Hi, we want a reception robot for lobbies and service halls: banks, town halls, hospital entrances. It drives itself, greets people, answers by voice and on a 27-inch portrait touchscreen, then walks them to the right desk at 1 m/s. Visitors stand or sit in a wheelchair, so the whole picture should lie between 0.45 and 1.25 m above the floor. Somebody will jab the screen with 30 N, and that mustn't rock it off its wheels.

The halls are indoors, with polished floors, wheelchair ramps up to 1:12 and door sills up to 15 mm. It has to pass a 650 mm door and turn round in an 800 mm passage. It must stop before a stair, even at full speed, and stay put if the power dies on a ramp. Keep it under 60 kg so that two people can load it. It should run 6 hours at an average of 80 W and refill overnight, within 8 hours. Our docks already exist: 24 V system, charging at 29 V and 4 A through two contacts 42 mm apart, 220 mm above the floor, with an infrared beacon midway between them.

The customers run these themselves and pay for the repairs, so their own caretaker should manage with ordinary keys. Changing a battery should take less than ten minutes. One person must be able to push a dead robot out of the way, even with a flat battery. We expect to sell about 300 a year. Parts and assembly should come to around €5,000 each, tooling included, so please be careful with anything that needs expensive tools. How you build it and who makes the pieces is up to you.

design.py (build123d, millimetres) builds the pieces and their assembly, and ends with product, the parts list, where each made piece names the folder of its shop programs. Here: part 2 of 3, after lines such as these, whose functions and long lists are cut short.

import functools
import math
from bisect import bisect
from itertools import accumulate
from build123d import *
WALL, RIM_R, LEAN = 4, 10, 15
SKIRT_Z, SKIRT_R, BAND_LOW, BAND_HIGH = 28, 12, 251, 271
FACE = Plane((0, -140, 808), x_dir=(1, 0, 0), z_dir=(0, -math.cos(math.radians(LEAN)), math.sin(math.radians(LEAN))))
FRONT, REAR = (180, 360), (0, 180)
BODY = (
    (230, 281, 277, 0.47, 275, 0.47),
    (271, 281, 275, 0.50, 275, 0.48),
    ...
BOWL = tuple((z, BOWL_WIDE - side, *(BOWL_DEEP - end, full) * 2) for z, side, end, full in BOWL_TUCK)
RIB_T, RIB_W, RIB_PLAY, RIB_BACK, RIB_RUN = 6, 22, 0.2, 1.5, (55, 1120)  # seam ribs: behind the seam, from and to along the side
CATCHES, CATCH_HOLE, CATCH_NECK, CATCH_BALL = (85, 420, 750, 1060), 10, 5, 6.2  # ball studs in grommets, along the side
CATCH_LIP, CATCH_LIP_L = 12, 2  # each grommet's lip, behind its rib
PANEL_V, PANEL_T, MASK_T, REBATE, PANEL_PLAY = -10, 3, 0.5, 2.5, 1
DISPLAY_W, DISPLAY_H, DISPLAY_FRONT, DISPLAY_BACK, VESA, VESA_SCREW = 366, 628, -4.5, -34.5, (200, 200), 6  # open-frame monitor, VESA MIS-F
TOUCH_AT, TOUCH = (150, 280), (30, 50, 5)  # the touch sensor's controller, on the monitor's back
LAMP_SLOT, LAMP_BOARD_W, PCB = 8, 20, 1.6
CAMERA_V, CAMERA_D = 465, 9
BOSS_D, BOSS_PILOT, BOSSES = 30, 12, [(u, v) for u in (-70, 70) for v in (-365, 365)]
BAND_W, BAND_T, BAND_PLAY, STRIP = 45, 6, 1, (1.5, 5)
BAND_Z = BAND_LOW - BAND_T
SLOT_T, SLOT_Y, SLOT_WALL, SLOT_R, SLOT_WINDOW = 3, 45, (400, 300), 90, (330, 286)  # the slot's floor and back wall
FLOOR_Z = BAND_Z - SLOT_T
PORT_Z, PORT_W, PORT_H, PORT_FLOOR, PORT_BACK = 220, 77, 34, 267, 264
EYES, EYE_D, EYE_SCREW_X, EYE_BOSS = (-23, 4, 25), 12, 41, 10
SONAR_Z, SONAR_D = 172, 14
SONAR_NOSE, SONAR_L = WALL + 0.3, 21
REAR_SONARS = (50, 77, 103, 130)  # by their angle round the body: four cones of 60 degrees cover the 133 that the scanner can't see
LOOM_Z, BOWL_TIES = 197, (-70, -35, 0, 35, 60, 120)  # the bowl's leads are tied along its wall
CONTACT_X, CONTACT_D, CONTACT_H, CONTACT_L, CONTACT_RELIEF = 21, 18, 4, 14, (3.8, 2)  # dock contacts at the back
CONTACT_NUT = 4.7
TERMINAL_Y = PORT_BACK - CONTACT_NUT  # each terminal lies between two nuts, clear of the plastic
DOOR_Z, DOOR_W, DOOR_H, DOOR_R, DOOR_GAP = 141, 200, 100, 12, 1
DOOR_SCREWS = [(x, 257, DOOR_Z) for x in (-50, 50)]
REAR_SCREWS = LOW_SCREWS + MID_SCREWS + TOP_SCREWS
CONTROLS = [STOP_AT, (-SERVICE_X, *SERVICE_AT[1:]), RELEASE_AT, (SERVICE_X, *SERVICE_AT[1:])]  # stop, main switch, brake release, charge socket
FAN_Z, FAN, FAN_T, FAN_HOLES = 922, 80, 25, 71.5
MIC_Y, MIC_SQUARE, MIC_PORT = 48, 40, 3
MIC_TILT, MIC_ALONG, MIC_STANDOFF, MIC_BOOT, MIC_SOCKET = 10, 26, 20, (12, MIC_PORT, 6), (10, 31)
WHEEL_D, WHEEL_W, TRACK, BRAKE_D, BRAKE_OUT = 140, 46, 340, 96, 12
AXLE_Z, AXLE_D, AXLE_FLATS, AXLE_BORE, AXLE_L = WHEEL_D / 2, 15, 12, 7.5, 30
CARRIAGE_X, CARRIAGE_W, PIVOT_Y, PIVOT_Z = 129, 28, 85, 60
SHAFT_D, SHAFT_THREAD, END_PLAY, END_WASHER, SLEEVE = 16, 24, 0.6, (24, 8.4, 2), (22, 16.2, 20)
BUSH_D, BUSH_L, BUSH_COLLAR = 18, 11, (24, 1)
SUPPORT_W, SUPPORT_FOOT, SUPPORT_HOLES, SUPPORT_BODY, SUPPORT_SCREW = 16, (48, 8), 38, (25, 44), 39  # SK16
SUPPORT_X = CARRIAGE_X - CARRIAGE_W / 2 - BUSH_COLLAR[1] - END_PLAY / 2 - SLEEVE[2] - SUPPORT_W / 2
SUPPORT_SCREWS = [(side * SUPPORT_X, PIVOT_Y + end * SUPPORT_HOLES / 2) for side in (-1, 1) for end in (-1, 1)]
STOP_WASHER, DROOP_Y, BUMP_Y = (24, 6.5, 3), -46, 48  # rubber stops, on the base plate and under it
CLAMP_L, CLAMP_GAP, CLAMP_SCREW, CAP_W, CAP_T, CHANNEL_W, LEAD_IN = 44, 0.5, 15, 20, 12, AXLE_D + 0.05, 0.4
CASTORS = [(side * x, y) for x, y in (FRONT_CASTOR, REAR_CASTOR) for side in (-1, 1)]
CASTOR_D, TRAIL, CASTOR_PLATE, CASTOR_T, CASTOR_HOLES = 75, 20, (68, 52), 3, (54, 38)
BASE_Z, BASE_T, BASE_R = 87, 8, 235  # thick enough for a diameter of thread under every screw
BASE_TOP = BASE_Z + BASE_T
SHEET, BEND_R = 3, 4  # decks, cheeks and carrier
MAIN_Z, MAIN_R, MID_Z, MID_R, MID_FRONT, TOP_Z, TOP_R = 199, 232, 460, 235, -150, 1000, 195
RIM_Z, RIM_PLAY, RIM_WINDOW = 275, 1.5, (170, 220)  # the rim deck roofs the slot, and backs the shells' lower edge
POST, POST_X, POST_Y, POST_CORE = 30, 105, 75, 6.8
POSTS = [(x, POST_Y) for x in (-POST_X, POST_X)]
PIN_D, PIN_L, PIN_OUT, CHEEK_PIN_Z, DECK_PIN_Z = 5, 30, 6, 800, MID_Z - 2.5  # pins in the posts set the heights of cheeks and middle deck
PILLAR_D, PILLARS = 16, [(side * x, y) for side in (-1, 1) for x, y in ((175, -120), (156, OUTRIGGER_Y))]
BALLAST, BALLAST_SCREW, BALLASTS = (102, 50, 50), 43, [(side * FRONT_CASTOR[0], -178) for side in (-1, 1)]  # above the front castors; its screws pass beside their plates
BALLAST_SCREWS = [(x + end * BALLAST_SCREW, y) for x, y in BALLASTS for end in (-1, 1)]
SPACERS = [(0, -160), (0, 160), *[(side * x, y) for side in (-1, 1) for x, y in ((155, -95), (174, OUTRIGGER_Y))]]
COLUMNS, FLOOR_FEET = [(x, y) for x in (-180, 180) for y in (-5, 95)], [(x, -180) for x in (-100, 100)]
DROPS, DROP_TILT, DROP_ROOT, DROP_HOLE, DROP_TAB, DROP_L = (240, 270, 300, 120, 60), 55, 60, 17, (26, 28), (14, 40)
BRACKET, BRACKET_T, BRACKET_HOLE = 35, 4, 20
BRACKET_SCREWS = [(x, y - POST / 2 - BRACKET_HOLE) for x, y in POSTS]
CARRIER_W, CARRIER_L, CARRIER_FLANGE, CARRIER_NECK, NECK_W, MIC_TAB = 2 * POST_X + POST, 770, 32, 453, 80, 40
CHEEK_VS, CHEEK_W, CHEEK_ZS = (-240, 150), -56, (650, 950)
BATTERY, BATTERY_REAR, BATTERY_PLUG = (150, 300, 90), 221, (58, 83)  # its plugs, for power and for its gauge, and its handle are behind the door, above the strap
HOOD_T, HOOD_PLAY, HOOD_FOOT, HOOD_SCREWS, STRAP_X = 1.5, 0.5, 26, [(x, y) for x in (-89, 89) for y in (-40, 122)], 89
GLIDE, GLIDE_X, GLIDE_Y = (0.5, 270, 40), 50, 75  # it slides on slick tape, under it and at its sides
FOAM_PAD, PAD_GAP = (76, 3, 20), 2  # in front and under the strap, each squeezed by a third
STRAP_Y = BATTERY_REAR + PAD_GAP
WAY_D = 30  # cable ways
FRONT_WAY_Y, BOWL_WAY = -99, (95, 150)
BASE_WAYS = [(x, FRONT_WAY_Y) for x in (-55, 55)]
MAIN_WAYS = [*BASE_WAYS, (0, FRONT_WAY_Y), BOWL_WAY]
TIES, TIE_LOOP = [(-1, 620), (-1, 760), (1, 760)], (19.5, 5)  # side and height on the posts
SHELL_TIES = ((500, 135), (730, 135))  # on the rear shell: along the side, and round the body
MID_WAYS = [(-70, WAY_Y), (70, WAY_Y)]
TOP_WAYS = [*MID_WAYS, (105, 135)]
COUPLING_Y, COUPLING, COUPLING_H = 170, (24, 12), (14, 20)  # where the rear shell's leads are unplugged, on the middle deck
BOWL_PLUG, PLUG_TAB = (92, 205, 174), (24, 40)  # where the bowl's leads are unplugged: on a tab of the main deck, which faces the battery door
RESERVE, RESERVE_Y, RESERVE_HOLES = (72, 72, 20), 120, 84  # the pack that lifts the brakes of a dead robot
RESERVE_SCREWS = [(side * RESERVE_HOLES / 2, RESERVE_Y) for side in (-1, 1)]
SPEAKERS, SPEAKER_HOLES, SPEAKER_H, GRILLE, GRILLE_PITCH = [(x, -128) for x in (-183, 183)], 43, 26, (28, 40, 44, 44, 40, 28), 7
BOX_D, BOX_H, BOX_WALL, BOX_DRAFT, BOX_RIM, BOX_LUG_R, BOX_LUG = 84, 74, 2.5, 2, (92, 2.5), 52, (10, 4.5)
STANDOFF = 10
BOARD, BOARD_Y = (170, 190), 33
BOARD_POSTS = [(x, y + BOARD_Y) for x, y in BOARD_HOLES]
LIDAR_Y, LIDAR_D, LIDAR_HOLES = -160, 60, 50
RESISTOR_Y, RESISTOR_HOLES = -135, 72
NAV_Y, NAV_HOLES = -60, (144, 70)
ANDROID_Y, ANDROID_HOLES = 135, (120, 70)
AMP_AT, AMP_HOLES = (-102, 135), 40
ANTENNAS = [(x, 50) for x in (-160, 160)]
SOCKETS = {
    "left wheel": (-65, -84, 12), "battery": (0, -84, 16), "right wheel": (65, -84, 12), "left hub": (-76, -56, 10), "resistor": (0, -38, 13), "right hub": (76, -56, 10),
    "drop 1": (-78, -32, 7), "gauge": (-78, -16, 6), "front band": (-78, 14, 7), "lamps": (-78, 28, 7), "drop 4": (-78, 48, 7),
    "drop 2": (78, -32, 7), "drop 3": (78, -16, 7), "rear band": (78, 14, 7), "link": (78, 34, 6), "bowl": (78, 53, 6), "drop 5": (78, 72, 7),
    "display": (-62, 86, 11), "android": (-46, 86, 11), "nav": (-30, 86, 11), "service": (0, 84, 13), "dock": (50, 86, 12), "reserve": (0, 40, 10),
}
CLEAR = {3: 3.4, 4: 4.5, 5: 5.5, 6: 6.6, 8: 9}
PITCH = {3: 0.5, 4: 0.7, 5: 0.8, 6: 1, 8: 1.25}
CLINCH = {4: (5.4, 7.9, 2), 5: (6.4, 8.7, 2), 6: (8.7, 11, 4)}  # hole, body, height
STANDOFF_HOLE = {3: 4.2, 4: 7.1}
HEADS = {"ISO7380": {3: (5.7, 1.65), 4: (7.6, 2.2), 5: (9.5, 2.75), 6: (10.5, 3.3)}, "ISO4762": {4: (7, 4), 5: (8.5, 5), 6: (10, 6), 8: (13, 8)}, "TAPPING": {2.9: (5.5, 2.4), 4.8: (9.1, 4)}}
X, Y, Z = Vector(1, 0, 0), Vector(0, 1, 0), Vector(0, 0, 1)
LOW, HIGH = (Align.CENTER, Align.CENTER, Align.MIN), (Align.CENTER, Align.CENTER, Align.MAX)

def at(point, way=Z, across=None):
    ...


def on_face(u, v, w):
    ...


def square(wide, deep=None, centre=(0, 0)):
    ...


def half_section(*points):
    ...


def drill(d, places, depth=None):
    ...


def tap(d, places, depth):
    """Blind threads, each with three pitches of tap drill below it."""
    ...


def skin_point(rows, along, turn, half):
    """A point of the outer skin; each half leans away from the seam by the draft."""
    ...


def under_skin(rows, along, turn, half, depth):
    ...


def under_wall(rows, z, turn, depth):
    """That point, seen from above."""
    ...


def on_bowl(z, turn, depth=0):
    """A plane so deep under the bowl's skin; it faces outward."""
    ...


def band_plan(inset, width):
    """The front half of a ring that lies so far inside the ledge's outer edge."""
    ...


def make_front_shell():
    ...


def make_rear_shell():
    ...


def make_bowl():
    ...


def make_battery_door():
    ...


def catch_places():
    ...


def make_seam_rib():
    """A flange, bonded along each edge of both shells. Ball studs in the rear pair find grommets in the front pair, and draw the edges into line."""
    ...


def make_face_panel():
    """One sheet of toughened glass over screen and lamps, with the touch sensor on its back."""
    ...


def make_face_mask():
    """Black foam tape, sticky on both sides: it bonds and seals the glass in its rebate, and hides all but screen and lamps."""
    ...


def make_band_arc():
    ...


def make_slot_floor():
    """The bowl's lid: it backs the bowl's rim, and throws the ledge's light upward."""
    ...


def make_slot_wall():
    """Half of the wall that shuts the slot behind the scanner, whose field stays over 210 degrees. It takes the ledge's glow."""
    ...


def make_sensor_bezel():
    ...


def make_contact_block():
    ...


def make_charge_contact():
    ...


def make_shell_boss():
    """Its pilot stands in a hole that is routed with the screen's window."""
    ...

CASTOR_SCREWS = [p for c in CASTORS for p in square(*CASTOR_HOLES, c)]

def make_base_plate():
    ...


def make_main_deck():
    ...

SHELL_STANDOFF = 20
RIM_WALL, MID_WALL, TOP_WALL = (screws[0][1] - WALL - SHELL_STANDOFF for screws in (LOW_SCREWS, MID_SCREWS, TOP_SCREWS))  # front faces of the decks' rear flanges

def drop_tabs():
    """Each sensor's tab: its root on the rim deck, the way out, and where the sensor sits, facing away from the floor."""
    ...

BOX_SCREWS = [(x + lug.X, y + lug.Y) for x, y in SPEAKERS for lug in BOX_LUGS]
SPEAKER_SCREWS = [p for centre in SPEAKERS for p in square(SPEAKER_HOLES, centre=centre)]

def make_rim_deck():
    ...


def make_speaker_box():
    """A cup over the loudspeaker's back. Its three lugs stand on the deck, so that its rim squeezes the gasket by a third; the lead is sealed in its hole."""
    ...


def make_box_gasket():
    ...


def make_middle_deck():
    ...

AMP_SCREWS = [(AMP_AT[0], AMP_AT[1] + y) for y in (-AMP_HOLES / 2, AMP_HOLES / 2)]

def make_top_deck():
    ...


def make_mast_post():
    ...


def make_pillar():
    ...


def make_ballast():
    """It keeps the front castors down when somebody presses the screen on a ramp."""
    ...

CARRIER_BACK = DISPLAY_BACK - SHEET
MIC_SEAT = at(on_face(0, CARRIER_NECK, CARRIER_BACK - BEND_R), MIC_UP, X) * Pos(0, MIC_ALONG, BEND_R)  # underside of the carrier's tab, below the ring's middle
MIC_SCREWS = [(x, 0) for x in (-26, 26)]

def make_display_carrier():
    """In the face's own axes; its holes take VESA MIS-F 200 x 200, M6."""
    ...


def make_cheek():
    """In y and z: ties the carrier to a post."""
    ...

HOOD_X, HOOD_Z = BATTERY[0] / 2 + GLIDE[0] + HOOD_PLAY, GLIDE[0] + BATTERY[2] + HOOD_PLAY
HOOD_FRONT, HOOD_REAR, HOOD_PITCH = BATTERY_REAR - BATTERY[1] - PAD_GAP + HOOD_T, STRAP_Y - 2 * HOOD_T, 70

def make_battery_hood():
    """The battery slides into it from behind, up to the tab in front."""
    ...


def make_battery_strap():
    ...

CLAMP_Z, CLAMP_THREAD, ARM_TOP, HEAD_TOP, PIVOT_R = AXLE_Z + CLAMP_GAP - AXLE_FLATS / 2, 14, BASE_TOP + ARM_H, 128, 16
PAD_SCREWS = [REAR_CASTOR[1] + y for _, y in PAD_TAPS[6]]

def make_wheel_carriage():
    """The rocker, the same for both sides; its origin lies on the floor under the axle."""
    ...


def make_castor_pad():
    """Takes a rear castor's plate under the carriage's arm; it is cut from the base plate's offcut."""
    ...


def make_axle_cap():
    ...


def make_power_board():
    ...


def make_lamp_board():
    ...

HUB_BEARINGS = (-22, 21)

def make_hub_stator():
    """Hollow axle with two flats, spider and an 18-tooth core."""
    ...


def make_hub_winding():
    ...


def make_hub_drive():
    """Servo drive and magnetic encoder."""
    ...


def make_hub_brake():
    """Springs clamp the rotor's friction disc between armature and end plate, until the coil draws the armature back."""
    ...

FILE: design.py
def make_hub_rotor():
    """Rim with twenty magnets, the brake's disc, and a cover with six screws."""
    w, out = WHEEL_W / 2, WHEEL_W / 2 + BRAKE_OUT
    with BuildPart() as rotor:
        revolve(half_section((9.5, -w), (58, -w), (58, w), (BRAKE_D / 2 + 2, w), (BRAKE_D / 2, out), (0, out), (0, 32), (15, 32), (15, 31), (17.52, 31), (17.52, 21), (21, 21),
                             (21, 26.1), (42, 26.1), (42, 27.9), (21, 27.9), (21, 31), (45, 31), (47, 18), (53, 18), (53, -19), (21, -19),
                             (21, -12), (17.52, -12), (17.52, -22), (15, -22), (15, -22.3), (9.5, -22.3)), Axis.Z)
        with Locations((0, 0, 2)), PolarLocations(51.6, 20):
            Box(3, 13, 20)
        with Locations((0, 0, -w)), PolarLocations(54, 6):
            Cylinder(2.7, 1.2, align=HIGH)
    return rotor.part


def make_hub_tyre():
    with BuildPart() as tyre:
        add(make_ring(WHEEL_D, 116, WHEEL_W - 2).moved(Pos(0, 0, 1 - WHEEL_W / 2)))
        fillet(tyre.edges().filter_by(GeomType.CIRCLE).group_by(SortBy.RADIUS)[-1], 7)
    return tyre.part


SHAFT_L = 2 * (CARRIAGE_X + BUSH_COLLAR[1]) + CARRIAGE_W + END_PLAY


def make_rocker_shaft():
    """One shaft for both carriages keeps the wheels in line."""
    with BuildPart() as shaft:
        Cylinder(SHAFT_D / 2 - 0.01, SHAFT_L, align=LOW)
        chamfer(shaft.edges().filter_by(GeomType.CIRCLE), 0.8)
        tap(8, [at((0, 0, SHAFT_L)), at((0, 0, 0), -Z)], SHAFT_THREAD)
    return shaft.part


def make_shaft_support():
    """SK16, with its foot on z = 0 and its bore along x. A screw draws its slit shut."""
    with BuildPart() as support:
        Box(SUPPORT_W, *SUPPORT_FOOT, align=LOW)
        Box(SUPPORT_W, *SUPPORT_BODY, align=LOW)
        drill(SHAFT_D, [at((0, 0, BASE_Z - PIVOT_Z), X)])
        with Locations((0, 0, BASE_Z - PIVOT_Z)):
            Box(SUPPORT_W, 1.5, SUPPORT_BODY[1], align=LOW, mode=Mode.SUBTRACT)
        drill(4, [at((0, 0, SUPPORT_SCREW), Y)])
        drill(CLEAR[4], [at((0, SUPPORT_BODY[0] / 2, SUPPORT_SCREW), Y)], SUPPORT_BODY[0] / 2)
        drill(CLEAR[5], [(0, -SUPPORT_HOLES / 2), (0, SUPPORT_HOLES / 2)])
    return support.part


def make_castor_plate():
    with BuildPart() as plate:
        with BuildSketch():
            RectangleRounded(*CASTOR_PLATE, 6)
        extrude(amount=-CASTOR_T)
        drill(CLEAR[5], square(*CASTOR_HOLES))
        revolve(half_section((0, -2), (21, -2), (21, -6), (6, -6), (6, -8), (9, -8), (9, -9.5), (0, -9.5)), Axis.Z)  # race and king pin
    return plate.part


def make_castor_fork():
    axle = (TRAIL, CASTOR_D / 2 - BASE_Z)
    with BuildPart() as fork:
        with BuildSketch(Plane.YZ):
            Polygon((-17, -10.5), (axle[0] - 9, axle[1] - 8), (axle[0] + 9, axle[1] - 8), (axle[0] + 9, axle[1] + 8), (19, -10.5), align=None)
        extrude(amount=8.8, both=True)
        revolve(half_section((0, -11), (22, -11), (22, -6.05), (6.05, -6.05), (6.05, -7.95), (9.2, -7.95), (9.2, -9.7), (0, -9.7)), Axis.Z)
        drill(8.1, [at((0, *axle), X)])
    return fork.part


def make_castor_wheel():
    with BuildPart() as wheel:
        with Locations((0, 0, -15), (0, 0, 15)):
            Cylinder(CASTOR_D / 2, 12)
        fillet(wheel.edges().filter_by(GeomType.CIRCLE), 3)
        Cylinder(4, 20)
    return wheel.part


def make_battery():
    with BuildPart() as battery:
        Box(*BATTERY, align=LOW)
        fillet(battery.edges(), 5)
        with Locations(*[(side * BATTERY_PLUG[0], BATTERY[1] / 2 + 11, BATTERY_PLUG[1]) for side in (-1, 1)]):
            Box(18, 22, 10, align=HIGH)  # sockets and angled plugs
        with BuildSketch(Plane((0, BATTERY[1] / 2, 72))):  # handle
            RectangleRounded(86, 60, 14)
            RectangleRounded(74, 48, 8, mode=Mode.SUBTRACT)
        extrude(amount=10)
    return battery.part


def make_reserve_pack():
    with BuildPart() as pack:
        Box(*RESERVE, align=LOW)
        fillet(pack.edges().group_by(Axis.Z)[-1], 3)
        Box(RESERVE_HOLES + 12, 16, 2, align=LOW)
        drill(CLEAR[4], [(-RESERVE_HOLES / 2, 0), (RESERVE_HOLES / 2, 0)])
    return pack.part


def make_display():
    with BuildPart() as display:
        with Locations((0, 0, DISPLAY_BACK)):
            Box(DISPLAY_W, DISPLAY_H, DISPLAY_FRONT - DISPLAY_BACK, align=LOW)
            with Locations((0, 130)):
                Box(110, 40, 12, align=HIGH)  # sockets
        drill(VESA_SCREW, [at((u, v, DISPLAY_BACK), -Z) for u, v in square(*VESA)], 10)
    return display.part


def make_lidar():
    """Its beam sweeps 59 above its foot, in the middle of the slot."""
    with BuildPart() as lidar:
        with BuildSketch():
            RectangleRounded(66, 66, 8)
        extrude(amount=38)
        Cylinder(LIDAR_D / 2, 78, align=LOW)
        chamfer(lidar.edges().sort_by(Axis.Z)[-1], 4)
        with Locations((36, 0, 12)):
            Box(6, 14, 8)
        drill(3, [at((x, y, 0), -Z) for x, y in square(LIDAR_HOLES)], 8)
    return lidar.part


def make_depth_camera():
    with BuildPart() as camera:
        Box(68, 24, 20, align=HIGH)
        with Locations((0, 0, -EYE_BOSS)):
            Box(2 * EYE_SCREW_X + 10, 12, 2, align=HIGH)
        with Locations(*[(x, 0) for x in EYES]):
            Cylinder(EYE_D / 2 - 0.3, PORT_FLOOR - PORT_BACK - 0.3, align=LOW)
        drill(3.2, [(-EYE_SCREW_X, 0), (EYE_SCREW_X, 0)])
    return camera.part


def make_barrel(d, length, body_d, body_length):
    """A round sensor: its nose ends at z = 0, with a wider body behind."""
    with BuildPart() as barrel:
        Cylinder(d / 2, length, align=HIGH)
        chamfer(barrel.edges().sort_by(Axis.Z)[-1], 0.4)
        with Locations((0, 0, -length)):
            Cylinder(body_d / 2, body_length, align=HIGH)
    return barrel.part


def make_drop_sensor():
    with BuildPart() as sensor:
        with Locations((0, 0, DROP_L[1])):
            Cylinder(6, sum(DROP_L), align=HIGH)
        with BuildSketch():
            RegularPolygon(8.5, 6, major_radius=False)
        extrude(amount=4)
    return sensor.part


def make_resistor():
    with BuildPart() as resistor:
        Box(RESISTOR_HOLES + 12, 30, 2, align=LOW)
        Box(60, 30, 16, align=LOW)
        with Locations((0, 0, 16)), GridLocations(0, 6, 1, 4):
            Box(60, 2.5, 5, mode=Mode.SUBTRACT)
        drill(CLEAR[4], [(-RESISTOR_HOLES / 2, 0), (RESISTOR_HOLES / 2, 0)])
    return resistor.part


def make_nav_computer():
    with BuildPart() as computer:
        Box(NAV_HOLES[0] + 12, 90, 2, align=LOW)
        Box(130, 110, 42, align=LOW)
        with Locations((0, 0, 42)), GridLocations(10, 0, 12, 1):
            Box(6, 110, 16, mode=Mode.SUBTRACT)
        with Locations((0, 57, 24)), GridLocations(24, 0, 5, 1):
            Box(15, 4, 10)
        drill(CLEAR[4], square(*NAV_HOLES))
    return computer.part


ANDROID_SOCKETS = {"supply": (-46, -30), "video": (-24, -30), "camera": (-4, -30), "microphones": (16, -30), "network": (42, -30), "sound": (-56, 0), "fan": (56, 0), "left aerial": (-40, 28), "touch": (0, 28), "right aerial": (40, 28)}


def make_android_board():
    with BuildPart() as board:
        Box(ANDROID_HOLES[0] + 10, ANDROID_HOLES[1] + 10, PCB, align=LOW)
        drill(3.2, square(*ANDROID_HOLES))
        Box(40, 32, 14, align=LOW)
        with Locations((0, 0, 14)), GridLocations(5, 0, 7, 1):
            Box(2.5, 32, 14, mode=Mode.SUBTRACT)
        with Locations(*ANDROID_SOCKETS.values()):
            Box(14, 9, 10, align=LOW)
    return board.part


def make_amplifier():
    with BuildPart() as amplifier:
        Box(40, AMP_HOLES + 10, PCB, align=LOW)
        drill(3.2, [(0, -AMP_HOLES / 2), (0, AMP_HOLES / 2)])
        Box(14, 16, 8, align=LOW)
        with Locations((14, 0), (-14, -10), (-14, 10)):
            Box(8, 12, 10, align=LOW)
    return amplifier.part


def make_microphones():
    """Four microphones and the socket hang under the board; each microphone hears through a hole in it."""
    with BuildPart() as ring:
        Cylinder(35, PCB, align=LOW)
        drill(3.2, MIC_SCREWS)
        with Locations(*square(MIC_SQUARE)):
            Hole(0.5)
            Box(4, 3, 1, align=HIGH)
        with Locations(MIC_SOCKET):
            Box(10, 6, 6, align=(Align.CENTER, Align.MAX, Align.MAX))
    return ring.part


def make_fan():
    with BuildPart() as fan:
        with BuildSketch():
            RectangleRounded(FAN, FAN, 4)
            Circle(FAN / 2 - 2, mode=Mode.SUBTRACT)
            Circle(16)
            with PolarLocations(27, 7):
                Rectangle(24, 2, rotation=20)
        extrude(amount=FAN_T)
        drill(4.3, square(FAN_HOLES))
    return fan.part


def make_speaker():
    with BuildPart() as speaker:
        with BuildSketch():
            RectangleRounded(52, 52, 5)
        extrude(amount=2)
        revolve(half_section((0, 2), (24, 2), (15, 14), (19, 14), (19, SPEAKER_H), (0, SPEAKER_H)), Axis.Z)
        Cone(22, 8, 7, align=LOW, mode=Mode.SUBTRACT)
        drill(CLEAR[3], square(SPEAKER_HOLES))
    return speaker.part


def make_stop_button():
    with BuildPart() as button:
        revolve(half_section((0, -45), (10.5, -45), (10.5, -14), (11, -14), (11, 0), (15, 0), (15, 8), (11, 8), (11, 15), (20, 15), (20, 25), (0, 27)), Axis.Z)
        fillet(button.edges().filter_by(GeomType.CIRCLE).sort_by(Axis.Z)[-1], 5)
    return button.part


def make_panel_part(d, bore):
    """A push switch or a socket, held in the wall by a nut."""
    with BuildPart() as part:
        revolve(half_section((0, -30), (d / 2 - 1, -30), (d / 2 - 1, -14), (d / 2, -14), (d / 2, 0), (d / 2 + 2, 0), (d / 2 + 1.5, 2.5), (d / 2 - 2, 2.5), (d / 2 - 2, 2.5 - bore), (0, 2.5 - bore)), Axis.Z)
    return part.part


def make_antenna():
    with BuildPart() as antenna:
        Cylinder(5, 105, align=LOW)
        fillet(antenna.edges().sort_by(Axis.Z)[-1], 4)
        Cylinder(3, 11, align=HIGH)
    return antenna.part


def make_led_strip():
    with BuildPart() as strip:
        extrude(band_plan(BAND_W, STRIP[0]), STRIP[1], dir=Z)
    return strip.part


def make_coupling():
    """A panel socket whose ears snap under the deck, with its plug in it. z = 0 is the deck's top."""
    wide, deep = COUPLING
    with BuildPart() as coupling:
        Box(wide, deep, COUPLING_H[0], align=HIGH)
        Box(wide + 4, deep + 2, 4, align=LOW)
        Box(wide - 2, deep - 2, COUPLING_H[1], align=LOW)
        with Locations((0, deep / 2, 8)):
            Box(4, 4, 11, align=LOW)  # latch
        ears = [(wide / 2 + 0.7, -SHEET - 0.05), (wide / 2, -SHEET - 5)]
        extrude(half_section(*ears, *[(-x, z) for x, z in ears[::-1]]), 2.5, both=True)
    return coupling.part


def make_ball_stud():
    """z = 0 is the rib's face; the ball points to +z."""
    reach = 2 * RIB_BACK + RIB_T + CATCH_LIP_L
    with BuildPart() as stud:
        Cylinder(CATCH_HOLE / 2 - 0.1, RIB_T, align=HIGH)
        Cylinder(CATCH_HOLE / 2 + 2, RIB_BACK, align=LOW)
        revolve(half_section((0, 0), (CATCH_NECK / 2, 0), (CATCH_NECK / 2, reach), (CATCH_BALL / 2, reach + 0.6), (CATCH_BALL / 2, reach + 2), (0.8, reach + 6), (0, reach + 6)), Axis.Z)
    return stud.part


def make_catch_grommet():
    """z = 0 is the rib's face. The collar takes the stud's push, and the tapered lip behind the rib its pull."""
    bore = CATCH_NECK + 0.1
    with BuildPart() as grommet:
        add(make_bush(bore, CATCH_HOLE + 0.3, RIB_T, CATCH_HOLE + 4, RIB_BACK))
        with Locations((0, 0, -RIB_T)):
            Cone(CATCH_HOLE / 2 - 0.25, CATCH_LIP / 2, CATCH_LIP_L, align=HIGH)
        Hole(bore / 2)
    return grommet.part


# ================================================================ standard parts
@functools.cache
def make_screw(kind, d, length):
    head, high = HEADS[kind][d]
    with BuildPart() as screw:
        Cylinder(head / 2, high, align=LOW)
        fillet(screw.edges().sort_by(Axis.Z)[-1], high * (0.1 if kind == "ISO4762" else 0.8))
        with BuildSketch(Plane.XY.offset(high)):
            RegularPolygon(d * (0.4 if kind == "ISO4762" else 0.3), 6, major_radius=False)
        extrude(amount=-high / 2, mode=Mode.SUBTRACT)
        Cylinder(d / 2, length, align=HIGH)
    return screw.part


@functools.cache
def make_ring(outside, bore, high):
    with BuildPart() as ring:
        Cylinder(outside / 2, high, align=LOW)
        Hole(bore / 2)
    return ring.part


@functools.cache
def make_nut(d, flats, high):
    with BuildPart() as nut:
        with BuildSketch():
            RegularPolygon(flats / 2, 6, major_radius=False)
            Circle(d / 2, mode=Mode.SUBTRACT)
        extrude(amount=high)
    return nut.part


@functools.cache
def make_bush(bore, outside, length, collar, collar_t):
    """The collar stands on z = 0, the shank points to -z."""
    with BuildPart() as bush:
        Cylinder(collar / 2, collar_t, align=LOW)
        Cylinder(outside / 2, length, align=HIGH)
        Hole(bore / 2)
    return bush.part


def make_clinch_nut(d):
    hole, body, high = CLINCH[d]
    return make_bush(d, hole, 0.9, body, high)


def make_insert():
    with BuildPart() as insert:
        Cylinder(2.5, 8, align=HIGH)
        Hole(2)
    return insert.part


def make_block(size):
    with BuildPart() as block:
        Box(*size)
    return block.part


def make_cable_tie():
    """An adhesive base on the post's face, x = 0, and its tie round the bundle."""
    with BuildPart() as tie:
        with Locations(TIE_LOOP):
            Cylinder(13, 4)
            Hole(12)
        Box(TIE_LOOP[0] - 12, 19, 19, align=(Align.MIN, Align.CENTER, Align.CENTER))
    return tie.part


SPACER_L, FLOOR_SPACER_L, RIM_SPACER_L = BASE_Z - SKIRT_Z - WALL, FLOOR_Z - MAIN_Z - SHEET, RIM_Z - BAND_Z


@functools.cache
def make_spacer(length, stud):
    """M4, down from z = 0; without a stud it is tapped at both ends."""
    with BuildPart() as spacer:
        with BuildSketch():
            RegularPolygon(4, 6, major_radius=False)
        extrude(amount=-length)
        drill(4, [at((0, 0, -length), -Z)], 11)
        Cylinder(2, stud, align=LOW) if stud else Hole(2, 11)
    return spacer.part


def make_bracket():
    """Its corner is the origin; one leg rises along z, the other lies along -y."""
    with BuildPart() as bracket:
        with BuildSketch(Plane.YZ):
            Polygon((0, 0), (0, BRACKET), (-BRACKET_T, BRACKET), (-BRACKET, BRACKET_T), (-BRACKET, 0), align=None)
        extrude(amount=14, both=True)
        with Locations((0, -BRACKET_T, BRACKET_T)):
            Box(22, BRACKET, BRACKET, align=(Align.CENTER, Align.MAX, Align.MIN), mode=Mode.SUBTRACT)
        drill(CLEAR[6], [at((0, -BRACKET_HOLE, 0)), at((0, 0, BRACKET_HOLE), Y)])
    return bracket.part


def make_slot_nut():
    """z = 0 is the post's face; the slot runs along y. A sprung ball keeps it where it is put."""
    side = [(3.9, -0.5), (3.9, -2.2), (7.75, -2.2), (7.75, -4.3), (5.3, -6.7)]
    with BuildPart() as nut:
        extrude(half_section(*side, *[(-x, z) for x, z in side[::-1]]), 8, both=True)
        Hole(3)
        with Locations((0, 5.8, -6.95)):
            Sphere(2)
    return nut.part


# ================================================================ assembly
def screws(kind, d, length, points, way):
    return [at(p, way) * make_screw(kind, d, length) for p in points]


def level(places, z):
    return [(x, y, z) for x, y in places]


def named(name, *numbers):
    return [f"{name}-{k}" for k in numbers]


def every(name, count):
    return named(name, *range(1, count + 1))


def thread(d, start, end, male=False, pitch=None):
    return {"male": male, "d": d, "pitch": pitch or PITCH[d], "from": list(start), "to": list(end)}


def lead(d, colour, *corners, first="frame"):
    """A cable along straight runs, with a bend of about four diameters at each corner."""
    points = [Vector(p) for p in corners]
    through = [(points[0], points[1] - points[0])]
    for k in range(1, len(points) - 1):
        a, b = points[k] - points[k - 1], points[k + 1] - points[k]
        room = [run.length * (0.9 if end else 0.48) for run, end in ((a, k == 1), (b, k == len(points) - 2))]
        cut = min(4.5 * d * math.tan(math.radians(a.get_angle(b) / 2)) + 2, *room)
        through += [(points[k] - a.normalized() * cut, a), (points[k] + b.normalized() * cut, b)]
    through.append((points[-1], points[-1] - points[-2]))
    return {"d": d, "finish": f"{colour} plastic", "through": [["frame" if k else first, list(p), list(way.normalized())] for k, (p, way) in enumerate(through)]}


if __name__ == "__main__":
    SIDES = (-1, 1)
    MAIN_TOP, RIM_TOP, MID_TOP, TOP_TOP = MAIN_Z + SHEET, RIM_Z + SHEET, MID_Z + SHEET, TOP_Z + SHEET
    hubs = [at((side * TRACK / 2, 0, AXLE_Z), X * side, Y * side) for side in SIDES]
    on_shaft = lambda x, way: at((x, PIVOT_Y, PIVOT_Z), X * way)
    swivels = [Pos(x, y, BASE_Z) for x, y in CASTORS]
    post_face = POST_Y - POST / 2
    bracket_holes = [(x, post_face, z + BRACKET_HOLE) for z in (MAIN_TOP, MID_TOP) for x, _ in POSTS]
    cheek_x = CARRIER_W / 2
    board_posts = level(BOARD_POSTS, MAIN_Z) + level(square(*ANDROID_HOLES, (0, ANDROID_Y)) + AMP_SCREWS, TOP_Z)
    mic_ring = MIC_SEAT * Pos(0, 0, MIC_STANDOFF)
    nav_screws = square(*NAV_HOLES, (0, NAV_Y))
    controls = [Vector(p) for p in CONTROLS]
    rear_sonars = [on_bowl(PORT_Z, turn) for turn in REAR_SONARS]
    bowl_ties = [Plane(p.origin, x_dir=-p.z_dir, z_dir=Z.cross(p.z_dir)) for turn in BOWL_TIES for p in [on_bowl(LOOM_Z - TIE_LOOP[1], turn, WALL + 0.3)]]
    turned = Rot(0, 0, 180)
    ribs = [turn * Plane.XZ.offset(side * (RIB_BACK + RIB_T / 2)).location for half in (1, -1) for turn, side in ((Location(), half), (turned, -half))]
    catches = [Vector(side * p.X, 0, p.Z) for side in (1, -1) for p in catch_places()]
    drops = [Plane(Pos(0, 0, RIM_Z) * place.location) for _, _, place in drop_tabs()]
    on_shell = lambda along, turn: under_skin(BODY, along, turn, REAR, WALL + 0.3)
    shell_ties = [Plane(on_shell(s, turn), x_dir=on_shell(s, turn) - skin_point(BODY, s, turn, REAR), z_dir=on_shell(s + 0.01, turn) - on_shell(s - 0.01, turn)) for s, turn in SHELL_TIES]
    pads = [Pos(0, HOOD_FRONT - HOOD_T + FOAM_PAD[1] / 2, BASE_TOP + HOOD_Z - 15), Pos(0, STRAP_Y - FOAM_PAD[1] / 2, DOOR_Z)]
    glides = [*[Pos(side * GLIDE_X, GLIDE_Y, BASE_TOP + GLIDE[0] / 2) * Rot(Y=90) for side in SIDES], *[Pos(side * (HOOD_X - GLIDE[0] / 2), GLIDE_Y, BASE_TOP + HOOD_Z / 2) for side in SIDES]]

    assembly = Compound(children=[
        Location() * make_front_shell(),  # Front shell-1
        Location() * make_rear_shell(),  # Rear shell-1
        Location() * make_bowl(),  # Bowl-1
        Location() * make_battery_door(),  # Battery door-1
        *[place * rib for rib in [make_seam_rib()] for place in ribs],  # Seam rib
        *[at(p + Y * RIB_BACK, -Y) * stud for stud in [make_ball_stud()] for p in catches],  # Ball stud
        *[at(p - Y * RIB_BACK, Y) * grommet for grommet in [make_catch_grommet()] for p in catches],  # Catch grommet

        FACE.offset(-REBATE).location * make_face_mask(),  # Face mask-1
        FACE.offset(MASK_T - REBATE).location * make_face_panel(),  # Face panel-1
        Pos(0, 0, FLOOR_Z) * make_slot_floor(),  # Slot floor-1
        *[Pos(0, SLOT_Y, BAND_Z) * turn * wall for wall in [make_slot_wall()] for turn in (Location(), turned)],  # Slot wall
        *[Pos(0, 0, BAND_Z) * turn * arc for arc in [make_band_arc()] for turn in (Location(), turned)],  # Band arc
        *[Pos(0, 0, BAND_Z) * turn * strip for strip in [make_led_strip()] for turn in (Location(), turned)],  # LED strip
        Location() * make_sensor_bezel(),  # Sensor bezel-1
        at((0, -PORT_BACK, PORT_Z), -Y, X) * make_depth_camera(),  # Depth camera-1
        *screws("TAPPING", 2.9, 9.5, [(side * EYE_SCREW_X, EYE_BOSS + 2 - PORT_BACK, PORT_Z) for side in SIDES], Y),  # Camera screw
        *[place * sonar for sonar in [make_barrel(SONAR_D - 0.1, SONAR_NOSE, 18, SONAR_L - SONAR_NOSE)] for place in [on_bowl(SONAR_Z, 270).location, *[p.location for p in rear_sonars]]],  # Sonar
        turned * make_contact_block(),  # Contact block-1
        *[at((side * CONTACT_X, PORT_FLOOR, PORT_Z), Y) * make_charge_contact() for side in SIDES],  # Charge contact
        *[at((side * CONTACT_X, TERMINAL_Y, PORT_Z), -Y) * make_ring(10, 5.3, 1) for side in SIDES],  # Ring terminal
        *[at((side * CONTACT_X, y, PORT_Z), -Y) * make_nut(5, 8, CONTACT_NUT) for y in (PORT_BACK, TERMINAL_Y - 1) for side in SIDES],  # Contact nut
        at((0, PORT_FLOOR + 2, PORT_Z), Y) * make_barrel(8.1, 5, 11, 10),  # Dock eye-1
        *[at(on_face(u, v, DISPLAY_BACK), -FACE.z_dir) * make_shell_boss() for u, v in BOSSES],  # Shell boss
        *[at(on_face(u, v, DISPLAY_BACK), -FACE.z_dir) * make_insert() for u, v in BOSSES],  # Insert
        FACE.offset(-WALL - PCB).location * make_lamp_board(),  # Lamp board-1
        at(on_face(0, CAMERA_V, 0), FACE.z_dir) * make_barrel(CAMERA_D - 0.1, WALL, 10.5, 18),  # Face camera-1
        at(controls[0], Y) * make_stop_button(),  # Stop button-1
        at(controls[1], Y) * make_panel_part(19, 0.5),  # Main switch-1
        at(controls[2], Y) * make_panel_part(12, 0.5),  # Release button-1
        at(controls[3], Y) * make_panel_part(16, 9),  # Charge socket-1
        at(controls[0] - Y * WALL, -Y) * make_nut(22, 27, 5),  # Stop nut-1
        at(controls[1] - Y * WALL, -Y) * make_nut(19, 22, 3),  # Switch nut-1
        at(controls[2] - Y * WALL, -Y) * make_nut(12, 14, 2.5),  # Release nut-1
        at(controls[3] - Y * WALL, -Y) * make_nut(16, 19, 3),  # Socket nut-1
        *screws("ISO7380", 4, 12, REAR_SCREWS + DOOR_SCREWS, Y),  # Cover screw
        *screws("ISO7380", 4, 12, level(SPACERS, SKIRT_Z), -Z),  # Bowl screw
        *screws("ISO7380", 4, 10, [on_face(u, v, CARRIER_BACK) for u, v in BOSSES], -FACE.z_dir),  # Carrier screw
        *screws("ISO7380", VESA_SCREW, 10, [on_face(u, v, CARRIER_BACK) for u, v in square(*VESA)], -FACE.z_dir),  # Display screw

        Pos(0, 0, BASE_Z) * make_base_plate(),  # Base plate-1
        *[place * make_castor_plate() for place in swivels],  # Castor plate
        *[place * make_castor_fork() for place in swivels],  # Castor fork
        *[at((x, y + TRAIL, CASTOR_D / 2), X) * make_castor_wheel() for x, y in CASTORS],  # Castor wheel
        *screws("ISO7380", 5, 10, level(CASTOR_SCREWS, BASE_Z - CASTOR_T), -Z),  # Castor screw
        *[place * piece for piece in [make_hub_stator()] for place in hubs],  # Hub stator
        *[place * piece for piece in [make_hub_winding()] for place in hubs],  # Hub winding
        *[place * piece for piece in [make_hub_drive()] for place in hubs],  # Hub drive
        *[place * piece for piece in [make_hub_brake()] for place in hubs],  # Hub brake
        *[place * Pos(0, 0, z) * make_ring(35, 17, 10) for place in hubs for z in HUB_BEARINGS],  # Hub bearing
        *[place * piece for piece in [make_hub_rotor()] for place in hubs],  # Hub rotor
        *[place * piece for piece in [make_hub_tyre()] for place in hubs],  # Hub tyre
        *[Pos(side * CARRIAGE_X, 0, 0) * carriage for carriage in [make_wheel_carriage()] for side in SIDES],  # Wheel carriage
        *[on_shaft(side * CARRIAGE_X + way * CARRIAGE_W / 2, way) * make_bush(SHAFT_D + 0.06, BUSH_D + 0.06, BUSH_L, *BUSH_COLLAR) for side in SIDES for way in SIDES],  # Pivot bush
        *[at((side * CARRIAGE_X, 0, AXLE_Z - AXLE_FLATS / 2), Z, Y) * make_axle_cap() for side in SIDES],  # Axle cap
        *screws("ISO4762", 6, 25, [(side * CARRIAGE_X, y, AXLE_Z - AXLE_FLATS / 2 - CAP_T) for side in SIDES for y in (-CLAMP_SCREW, CLAMP_SCREW)], -Z),  # Cap screw
        *[place * make_castor_pad() for place in swivels[2:]],  # Castor pad
        *screws("ISO4762", 6, 25, [(side * CARRIAGE_X, y, ARM_TOP) for side in SIDES for y in PAD_SCREWS], Z),  # Pad screw
        on_shaft(-SHAFT_L / 2, 1) * make_rocker_shaft(),  # Rocker shaft-1
        *[at((side * SUPPORT_X, PIVOT_Y, BASE_Z), -Z, -X) * make_shaft_support() for side in SIDES],  # Shaft support
        *screws("ISO4762", 5, 16, level(SUPPORT_SCREWS, BASE_Z - SUPPORT_FOOT[1]), -Z),  # Support screw
        *screws("ISO4762", 4, 25, [(side * SUPPORT_X, PIVOT_Y + SUPPORT_BODY[0] / 2, BASE_Z - SUPPORT_SCREW) for side in SIDES], Y),  # Clamp screw
        *[on_shaft(side * (SUPPORT_X + SUPPORT_W / 2), side) * make_ring(*SLEEVE) for side in SIDES],  # Shaft sleeve
        *[on_shaft(side * SHAFT_L / 2, side) * make_ring(*END_WASHER) for side in SIDES],  # End washer
        *[on_shaft(side * (SHAFT_L / 2 + END_WASHER[2]), side) * make_screw("ISO4762", 8, 20) for side in SIDES],  # Shaft screw
        *[Pos(side * CARRIAGE_X, DROOP_Y, BASE_TOP) * make_ring(*STOP_WASHER) for side in SIDES],  # Droop washer
        *[at((side * CARRIAGE_X, BUMP_Y, BASE_Z), -Z) * make_ring(*STOP_WASHER) for side in SIDES],  # Buffer
        *[Pos(x, y, BASE_Z) * make_spacer(SPACER_L, 6) for x, y in SPACERS],  # Bowl spacer
        Pos(0, RESISTOR_Y, BASE_TOP) * make_resistor(),  # Brake resistor-1
        *screws("ISO7380", 4, 8, [(side * RESISTOR_HOLES / 2, RESISTOR_Y, BASE_TOP + 2) for side in SIDES], Z),  # Resistor screw
        *[Pos(x, y, BASE_TOP) * ballast for ballast in [make_ballast()] for x, y in BALLASTS],  # Ballast
        *screws("ISO7380", 6, 16, level(BALLAST_SCREWS, BASE_Z), -Z),  # Ballast screw
        Pos(0, 0, BASE_TOP) * make_battery_hood(),  # Battery hood-1
        *screws("ISO7380", 5, 8, level(HOOD_SCREWS, BASE_TOP + HOOD_T), Z),  # Hood screw
        *[place * make_block(GLIDE) for place in glides],  # Glide strip
        *[place * make_block(FOAM_PAD) for place in pads],  # Foam pad
        Pos(0, BATTERY_REAR - BATTERY[1] / 2, BASE_TOP + GLIDE[0]) * make_battery(),  # Battery-1
        at((0, STRAP_Y, DOOR_Z), Y, X) * make_battery_strap(),  # Battery strap-1
        *screws("ISO7380", 4, 6, [(side * STRAP_X, STRAP_Y + HOOD_T, DOOR_Z) for side in SIDES], Y),  # Strap screw
        *[at((x, STRAP_Y, z), Y) * make_ring(STANDOFF_HOLE[4], 4, 30) for x, _, z in DOOR_SCREWS],  # Door standoff
        *[at((side * STRAP_X, STRAP_Y - HOOD_T, DOOR_Z), -Y) * make_clinch_nut(4) for side in SIDES],  # Clinch nut M4
        *[at(p, -Z) * make_clinch_nut(4) for p in level(nav_screws + RESERVE_SCREWS, MID_Z)],  # Clinch nut M4

        *[Pos(x, y, BASE_TOP) * pillar for pillar in [make_pillar()] for x, y in PILLARS],  # Pillar
        *screws("ISO7380", 6, 16, level(PILLARS, BASE_Z), -Z),  # Deck screw
        *screws("ISO7380", 6, 16, level(PILLARS, MAIN_TOP), Z),  # Deck screw
        *[Pos(x, y, BASE_TOP) * post for post in [make_mast_post()] for x, y in POSTS],  # Mast post
        *screws("ISO4762", 8, 20, level(POSTS, BASE_Z), -Z),  # Post screw
        *screws("ISO4762", 8, 20, level(POSTS, TOP_TOP), Z),  # Post screw
        Pos(0, 0, MAIN_Z) * make_main_deck(),  # Main deck-1
        *[Pos(x, y, FLOOR_Z) * make_spacer(FLOOR_SPACER_L, 8) for x, y in COLUMNS + FLOOR_FEET],  # Floor spacer
        *[Pos(x, y, RIM_Z) * make_spacer(RIM_SPACER_L, 0) for x, y in COLUMNS],  # Rim spacer
        *[Pos(x, y, BAND_Z) * make_nut(4, 7, 3.2) for x, y in FLOOR_FEET],  # Floor nut
        *screws("ISO7380", 4, 10, level(COLUMNS + FLOOR_FEET, MAIN_Z), -Z),  # Spacer screw
        *screws("ISO7380", 4, 10, level(COLUMNS, RIM_TOP), Z),  # Spacer screw
        Pos(0, 0, RIM_Z) * make_rim_deck(),  # Rim deck-1
        *[place.location * sensor for sensor in [make_drop_sensor()] for place in drops],  # Drop sensor
        *[place.location * at((0, 0, -SHEET), -Z) * make_nut(12, 18, 6) for place in drops],  # Sensor nut
        *[at((x, y - PIN_L / 2 - PIN_OUT, DECK_PIN_Z), Y) * make_ring(PIN_D + 0.05, 3, PIN_L) for x, y in POSTS],  # Height pin
        *[at((side * (POST_X - PIN_L / 2 + PIN_OUT), POST_Y, CHEEK_PIN_Z), X * side) * make_ring(PIN_D + 0.05, 3, PIN_L) for side in SIDES],  # Height pin
        Pos(0, 0, MID_Z) * make_middle_deck(),  # Middle deck-1
        Pos(0, 0, TOP_Z) * make_top_deck(),  # Top deck-1
        *[Pos(x, y, z - BRACKET_HOLE) * make_bracket() for x, y, z in bracket_holes],  # Bracket
        *[at(p, -Y, X) * make_slot_nut() for p in bracket_holes],  # Slot nut
        *[at((side * cheek_x, POST_Y, z), X * side, Y) * make_slot_nut() for z in CHEEK_ZS for side in SIDES],  # Slot nut
        *screws("ISO7380", 6, 12, [Vector(p) - Y * BRACKET_T for p in bracket_holes], -Y),  # Bracket screw
        *screws("ISO7380", 6, 12, [p for z in (MAIN_TOP, MID_TOP) for p in level(BRACKET_SCREWS, z + BRACKET_T)], Z),  # Bracket screw
        *[at(p, -Z) * make_clinch_nut(6) for z in (MAIN_Z, MID_Z) for p in level(BRACKET_SCREWS, z)],  # Clinch nut M6
        *[Plane.YZ.offset(x).location * cheek for cheek in [make_cheek()] for x in (-cheek_x - SHEET, cheek_x)],  # Cheek
        *[at((side * (cheek_x + SHEET), POST_Y, z), X * side) * make_screw("ISO7380", 6, 10) for z in CHEEK_ZS for side in SIDES],  # Cheek screw
        FACE.location * make_display_carrier(),  # Display carrier-1
        *[at(on_face(side * (cheek_x - SHEET), v, CHEEK_W), -X * side) * make_clinch_nut(5) for v in CHEEK_VS for side in SIDES],  # Clinch nut M5
        *[at(on_face(side * (cheek_x + SHEET), v, CHEEK_W), X * side) * make_screw("ISO7380", 5, 10) for v in CHEEK_VS for side in SIDES],  # Flange screw
        *[at((x, y - WALL - SHELL_STANDOFF, z), Y) * make_ring(STANDOFF_HOLE[4], 4, SHELL_STANDOFF) for x, y, z in REAR_SCREWS],  # Shell standoff
        *[Pos(x, y, z) * make_bush(25, WAY_D, 7, 34, 1.5) for ways, z in ((MAIN_WAYS, MAIN_TOP), (MID_WAYS, MID_TOP), (TOP_WAYS, TOP_TOP)) for x, y in ways],  # Cable bush
        *[Pos(x, y, BASE_TOP) * make_bush(7.2, WAY_D + 0.6, BASE_T, 34, 1.5) for x, y in BASE_WAYS],  # Wheel grommet
        *[at((side * (POST_X - POST / 2), POST_Y, z), -Z * side, -X * side) * make_cable_tie() for side, z in TIES],  # Cable tie
        *[place.location * make_cable_tie() for place in shell_ties + bowl_ties],  # Cable tie
        Pos(0, COUPLING_Y, MID_TOP) * make_coupling(),  # Service coupling-1
        at(BOWL_PLUG, Y, Z) * make_coupling(),  # Bowl coupling-1
        Pos(0, RESERVE_Y, MID_TOP) * make_reserve_pack(),  # Reserve pack-1
        *screws("ISO7380", 4, 8, level(RESERVE_SCREWS, MID_TOP + 2), Z),  # Reserve screw

        FACE.location * make_display(),  # Display-1
        FACE.location * Pos(*TOUCH_AT, DISPLAY_BACK - TOUCH[2] / 2) * make_block(TOUCH),  # Touch controller-1
        Pos(0, BOARD_Y, MAIN_Z + STANDOFF) * make_power_board(),  # Power board-1
        Pos(0, ANDROID_Y, TOP_Z + STANDOFF) * make_android_board(),  # Android board-1
        Pos(*AMP_AT, TOP_Z + STANDOFF) * make_amplifier(),  # Amplifier-1
        mic_ring * make_microphones(),  # Microphone ring-1
        *[mic_ring * Pos(x, y, PCB) * make_ring(*MIC_BOOT) for x, y in square(MIC_SQUARE)],  # Microphone boot
        *[MIC_SEAT * Pos(x, y) * make_ring(STANDOFF_HOLE[3], 3, MIC_STANDOFF) for x, y in MIC_SCREWS],  # Ring standoff
        *[Pos(p) * make_ring(STANDOFF_HOLE[3], 3, STANDOFF) for p in board_posts],  # Board standoff
        *screws("ISO7380", 3, 6, [Vector(p) + Z * (STANDOFF + PCB) for p in board_posts], Z),  # Board screw
        *[mic_ring * Pos(x, y, PCB) * make_screw("ISO7380", 3, 6) for x, y in MIC_SCREWS],  # Board screw
        Pos(0, LIDAR_Y, MAIN_TOP) * make_lidar(),  # Laser scanner-1
        *screws("ISO7380", 3, 8, level(square(LIDAR_HOLES, centre=(0, LIDAR_Y)), MAIN_Z), -Z),  # Scanner screw
        Pos(0, NAV_Y, MID_TOP) * make_nav_computer(),  # Navigation computer-1
        *screws("ISO7380", 4, 8, level(nav_screws, MID_TOP + 2), Z),  # Computer screw
        at((0, TOP_WALL, FAN_Z), -Y, X) * make_fan(),  # Fan-1
        *screws("TAPPING", 4.8, 13, [(x, TOP_WALL + SHEET, z) for x, z in square(FAN_HOLES, centre=(0, FAN_Z))], Y),  # Fan screw
        *[Pos(x, y, RIM_TOP) * make_speaker() for x, y in SPEAKERS],  # Loudspeaker
        *screws("ISO7380", 3, 6, level(SPEAKER_SCREWS, RIM_TOP + 2), Z),  # Speaker screw
        *[Pos(x, y, RIM_TOP) * make_box_gasket() for x, y in SPEAKERS],  # Box gasket
        *[Pos(x, y, RIM_TOP) * box for box in [make_speaker_box()] for x, y in SPEAKERS],  # Speaker box
        *screws("ISO7380", 3, 8, level(BOX_SCREWS, RIM_TOP + BOX_LUG[1]), Z),  # Box screw
        *[Pos(x, y, TOP_TOP) * make_antenna() for x, y in ANTENNAS],  # Antenna
        *[at((x, y, TOP_Z), -Z) * make_nut(6, 8, 2.5) for x, y in ANTENNAS],  # Antenna nut
    ])

    def made(name, material, finish, **more):
        return {name: {"folder": name.lower().replace(" ", "_"), "material": material, "finish": finish, **more}}

    def bought(name, what, finish=None, grams=None, **more):
        return {name: {"bought": what, **({"finish": finish} if finish else {}), **({"grams": grams} if grams else {}), **more}}

    def spacer(name, length, stud):
        return bought(name, f"hexagon spacer M4 x {length}, {'male and female' if stud else 'female'}", "zinc steel", 2 * length / 5,
                      threads=[thread(4, (0, 0, 0), (0, 0, stud or -10), stud > 0), thread(4, (0, 0, -length), (0, 0, 10 - length))])

    def put(copies, way=Z, travel=40):
        return {"put": [copies] if isinstance(copies, str) else copies, "from": list(way), "travel": travel}

    def group(name, first, *steps):
        return {"group": name, "steps": [{"put": [first]}, *steps]}

    def socket(name, z=None):
        x, y, high = SOCKETS[name]
        return x, y + BOARD_Y, z or MAIN_Z + STANDOFF + PCB + high

    def android(name, z=TOP_Z + STANDOFF + 10):
        return ANDROID_SOCKETS[name][0], ANDROID_SOCKETS[name][1] + ANDROID_Y, z

    def into(place, name, z):
        """The last two corners of a cable that comes down into a socket."""
        return place(name, z), place(name)

    def nav(k, y=NAV_Y + 59):
        return 24 * k, y, MID_TOP + 24

    WHITE, BRIGHT, ALUMINIUM, SHEET_ALUMINIUM = "#f4f4f0 paint", "aluminium", "aluminium 6061-T6", "aluminium 5052-H32"
    def drop_lead(k, place):
        tail = place.from_local_coords((0, 0, DROP_L[1]))
        return lead(3, "grey", tail, tail + place.z_dir * 20, *into(socket, f"drop {k}", 335))

    def service_lead(d, colour, x, *corners):
        """From the rear shell, by a loop, down into the coupling's plug."""
        return lead(d, colour, *corners, (x, 150, 700), (x, COUPLING_Y, 560), (x, COUPLING_Y, MID_TOP + COUPLING_H[1]))

    def bowl_lead(k, d, colour, turn, *corners):
        """From a part at that angle in the bowl's wall, along the ties, and by a loop into the coupling's plug. k: its place in the bundle."""
        across, up = 3.5 * (k % 3 - 1), 3.5 * (k // 3 - 1)
        spot = lambda a, z=LOOM_Z, more=0: under_wall(BOWL, LOOM_Z, a, WALL + TIE_LOOP[0] + across + more) + Z * (z + up)
        run = [spot(a) for a in (-70, -52, -35, -17, 0, 17, 35, 46) if a > turn < 0] + [spot(a) for a in (120, 105, 90, 75, 60, 48) if a < turn - 5]
        x, y, z = Vector(BOWL_PLUG) + Vector(across, COUPLING_H[1], up)
        return lead(d, colour, *corners, *run, spot(47, 172), spot(30, 166), spot(30, 140, 10), spot(52, 144, 4), (x + 40, y, z), (x, y + 20, z), (x, y, z))

    def from_coupling(d, colour, x, z, *corners):
        """From the back of the bowl's coupling, up through the main deck."""
        start = Vector(BOWL_PLUG) + Vector(x, -COUPLING_H[0], z)
        way = (BOWL_WAY[0] + x, BOWL_WAY[1] + z)
        return lead(d, colour, start, (*way, start.Z), (*way, FLOOR_Z), *corners)

    def battery_lead(d, colour, side, *corners):
        x, y = side * BATTERY_PLUG[0], BATTERY_REAR + 16
        return lead(d, colour, (x, y, BASE_TOP + GLIDE[0] + BATTERY_PLUG[1]), (x, y, 224), *corners)

    HUB = "servo hub wheel 140 mm, 24 V 150 W, direct drive, with encoder, CAN drive and spring-applied brake 4 N m 8 W"
    CASTOR = "twin-wheel swivel castor 75 mm, 60 kg"
    RUBBER_STOP = "self-adhesive rubber washer 24 x 6.5 x 3"
    HANDS = (("left", 1, -1), ("right", 2, 1))
    fixed_hub = lambda k: [f"Hub stator-{k}", f"Hub winding-{k}", f"Hub drive-{k}", f"Hub brake-{k}", *named("Hub bearing", 2 * k - 1, 2 * k)]
    turning_hub = lambda k: [f"Hub rotor-{k}", f"Hub tyre-{k}"]
    pair = lambda name, k: named(name, 2 * k - 1, 2 * k)
    span = lambda name, first, last: named(name, *range(first, last + 1))
    castor = lambda k: [f"Castor plate-{k}", f"Castor fork-{k}", f"Castor wheel-{k}"]
    castor_screws = lambda k: span("Castor screw", 4 * k - 3, 4 * k)

    product = {
        "name": "Reception robot",
        "yearly": 300,
        "pieces": {
            **made("Front shell", "ABS", WHITE), **made("Rear shell", "ABS", WHITE), **made("Bowl", "ABS", WHITE), **made("Battery door", "ABS", WHITE),
            **made("Seam rib", "ABS", "white plastic"), **made("Shell boss", "ABS", "white plastic"),
            **made("Face mask", "foam", "#141416 plastic"), **made("Slot floor", "ABS", "white plastic"),
            **made("Band arc", "acrylic", "#4a14ff plastic"), **made("Slot wall", "acrylic", "#4a14ff plastic"),
            **made("Sensor bezel", "PA12", WHITE), **made("Contact block", "PA12", "black plastic"),
            **made("Charge contact", "brass C360", "nickel", threads=[thread(5, (0, 0, -2), (0, 0, -CONTACT_L), True)]),
            **made("Base plate", "mild steel S235", "zinc steel"), **made("Ballast", "mild steel S235", "zinc steel"),
            **made("Battery hood", "galvanised steel DX51D", "zinc steel"), **made("Battery strap", "galvanised steel DX51D", "zinc steel"),
            **made("Main deck", SHEET_ALUMINIUM, BRIGHT), **made("Rim deck", SHEET_ALUMINIUM, BRIGHT), **made("Middle deck", SHEET_ALUMINIUM, BRIGHT), **made("Top deck", SHEET_ALUMINIUM, BRIGHT),
            **made("Display carrier", SHEET_ALUMINIUM, BRIGHT), **made("Cheek", SHEET_ALUMINIUM, BRIGHT),
            **made("Mast post", "aluminium 6063-T6", BRIGHT), **made("Pillar", ALUMINIUM, BRIGHT),
            **made("Wheel carriage", ALUMINIUM, BRIGHT), **made("Axle cap", ALUMINIUM, BRIGHT), **made("Castor pad", "mild steel S235", "zinc steel"),
            **made("Speaker box", "ABS", "black plastic"), **made("Box gasket", "foam", "black rubber"),
            **made("Power board", "FR4", "green plastic"), **made("Lamp board", "FR4", "#2a3cff plastic"),

            **bought("Hub stator", HUB, "steel", 630), **bought("Hub winding", HUB, "copper", 360), **bought("Hub drive", HUB, "green plastic", 40), **bought("Hub brake", HUB, "steel", 380),
            **bought("Hub bearing", HUB, "steel", 39), **bought("Hub rotor", HUB, "dark grey paint", 1250), **bought("Hub tyre", HUB, "black rubber", 260),
            **bought("Castor plate", CASTOR, "zinc steel", 130), **bought("Castor fork", CASTOR, "dark grey plastic", 100), **bought("Castor wheel", CASTOR, "grey plastic", 150),
            **bought("Battery", "LiFePO4 battery pack 24 V 25 Ah, with handle, thermistor, protection board 30 A (60 A for 10 s) and coulomb-counting gauge on CAN", "#1f4f9c plastic", 6000),
            **bought("Reserve pack", "lithium primary battery pack 24 V 1.5 Ah (8 x CR123A) in a case with lugs, with PTC protection and leads", "black plastic", 170),
            **bought("Face panel", "grey-tinted toughened cover glass 3 mm with a 27-inch capacitive touch sensor, cut to outline", "#202226 clear", 2700, material="glass"),
            **bought("Touch controller", "capacitive touch controller, self-adhesive, USB 5 V 0.5 W", "green plastic", 10),
            **bought("Display", "27-inch open-frame monitor, 12 V 30 W", "#35597c plastic", 4900,
                     threads=[thread(VESA_SCREW, (u, v, DISPLAY_BACK), (u, v, DISPLAY_BACK + 9)) for u, v in square(*VESA)]),
            **bought("Laser scanner", "laser scanner 25 m, 905 nm, USB 5 V 2 W", "black plastic", 230, threads=[thread(3, (x, y, 0), (x, y, 7)) for x, y in square(LIDAR_HOLES)]),
            **bought("Depth camera", "depth camera, USB 5 V 2 W", "black plastic", 60), **bought("Face camera", "2-megapixel camera, USB 5 V 0.5 W", "black plastic", 6),
            **bought("Sonar", "ultrasonic range sensor 14 mm, 60 degrees, 0.03 to 1.5 m, three wires, 5 V", "black plastic", 10), **bought("Dock eye", "infrared dock receiver, 5 V", "black plastic", 3),
            **bought("Drop sensor", "laser time-of-flight switching sensor M12, class 1, beam 2 degrees, range 4 m on white and 1 m on 6 % black, 12 V 0.5 W, NPN open collector", "nickel", 25, threads=[thread(12, (0, 0, 0), (0, 0, -DROP_L[0]), True, 1)]),
            **bought("Brake resistor", "aluminium-housed twin braking resistor 2 x 10 ohm 50 W", BRIGHT, 90),
            **bought("Navigation computer", "fanless computer with inertial sensor, 12 V 12 W", "black paint", 750),
            **bought("Android board", "Android mainboard with wireless LAN and modem, 12 V 6 W", "green plastic", 110),
            **bought("Amplifier", "class D amplifier module, 12 V 2 x 5 W", "blue plastic", 20), **bought("Loudspeaker", "loudspeaker 50 mm with rim gasket, 8 ohm 5 W", "black paint", 95),
            **bought("Microphone ring", "four-microphone array, USB 5 V", "black plastic", 25), **bought("Fan", "fan 80 x 25, 12 V 1.5 W", "black plastic", 75),
            **bought("Antenna", "stub antenna with bulkhead socket", "black plastic", 15, threads=[thread(6, (0, 0, 0), (0, 0, -11), True, 0.75)]),
            **bought("LED strip", "flexible violet LED strip 5 mm, 12 V 3 W", "white plastic", 20),
            **bought("Stop button", "latching emergency stop button 22 mm, two NC contacts, 24 V 3 A", "#c8201c plastic", 45, threads=[thread(22, (0, 0, 0), (0, 0, -14), True, 1.5)]),
            **bought("Main switch", "latching push switch 19 mm, 24 V 20 A", "stainless steel", 25, threads=[thread(19, (0, 0, 0), (0, 0, -14), True, 1)]),
            **bought("Release button", "momentary push button 12 mm, 24 V 2 A", "stainless steel", 8, threads=[thread(12, (0, 0, 0), (0, 0, -14), True, 1)]),
            **bought("Service coupling", "snap-in panel socket with latching plug, 10 poles, 9 A", "white plastic", 12),
            **bought("Bowl coupling", "snap-in panel socket with keyed latching plug, 16 poles, 5 A", "black plastic", 10),
            **bought("Charge socket", "GX16 charging socket, 2 poles, 30 V 7 A", "nickel", 15, threads=[thread(16, (0, 0, 0), (0, 0, -14), True, 1)]),
            **bought("Stop nut", "panel nut M22 x 1.5", "black plastic", 2, threads=[thread(22, (0, 0, 0), (0, 0, 5), pitch=1.5)]),
            **bought("Switch nut", "panel nut M19 x 1", "nickel", 3, threads=[thread(19, (0, 0, 0), (0, 0, 3), pitch=1)]),
            **bought("Release nut", "panel nut M12 x 1", "nickel", 1, threads=[thread(12, (0, 0, 0), (0, 0, 2.5), pitch=1)]),
            **bought("Socket nut", "panel nut M16 x 1", "nickel", 3, threads=[thread(16, (0, 0, 0), (0, 0, 3), pitch=1)]),
            **bought("Antenna nut", "panel nut M6 x 0.75", "brass", 0.5, threads=[thread(6, (0, 0, 0), (0, 0, 2.5), pitch=0.75)]),
            **bought("Ring terminal", "crimp ring terminal M5", "tin", 0.45),

            **bought("Rocker shaft", f"hardened and ground shaft 16 g6 x {SHAFT_L:g}, tapped M8 at both ends", "steel", 435, threads=[thread(8, (0, 0, z), (0, 0, abs(z - SHAFT_THREAD))) for z in (0, SHAFT_L)]),
            **bought("Shaft support", "shaft support SK16", BRIGHT, 45, threads=[thread(4, (0, -0.75, SUPPORT_SCREW), (0, -SUPPORT_BODY[0] / 2, SUPPORT_SCREW))]),
            **bought("Pivot bush", "flanged polymer plain bearing 16 x 18 x 12", "dark grey plastic", 1.3),
            **bought("Shaft sleeve", "nylon spacer sleeve 22 x 16.2 x 20", "white plastic", 4, material="PA6"),
            **bought("End washer", "large washer ISO 7093 M8", "zinc steel", 6),
            **bought("Droop washer", RUBBER_STOP, "black rubber", 1.5, material="rubber"), **bought("Buffer", RUBBER_STOP, "black rubber", 1.5, material="rubber"),
            **spacer("Bowl spacer", SPACER_L, 6), **spacer("Floor spacer", FLOOR_SPACER_L, 8), **spacer("Rim spacer", RIM_SPACER_L, 0),
            **bought("Height pin", "slotted spring pin ISO 8752 5 x 30", "blackened steel", 3),
            **bought("Ball stud", "nylon ball stud 6 mm for a 10 mm hole", "black plastic", 1, material="PA6"),
            **bought("Catch grommet", "rubber grommet for a 6 mm ball stud and a 10 mm hole", "black rubber", 0.7, material="rubber"),
            **bought("Bracket", "die-cast angle bracket for 30 x 30 profile", BRIGHT, 25),
            **bought("Slot nut", "slot nut M6 with sprung ball, for 8 mm slots", "zinc steel", 8, threads=[thread(6, (0, 0, -0.5), (0, 0, -6.7))]),
            **bought("Glide strip", "self-adhesive nylon glide tape 270 x 40 x 0.5", "white plastic", 6, material="PA6"),
            **bought("Foam pad", "self-adhesive foam pad 76 x 20 x 3", "black rubber", 0.6, material="foam"),
            **bought("Microphone boot", "self-adhesive closed-cell foam ring 12 x 3 x 6", "black rubber", 0.1, material="foam"),
            **bought("Cable bush", "ribbed push-in nylon cable bush for a 30 mm hole", "black plastic", 2),
            **bought("Wheel grommet", "split strain-relief grommet for a 30 mm hole and 7 mm cable", "black rubber", 9, material="rubber"),
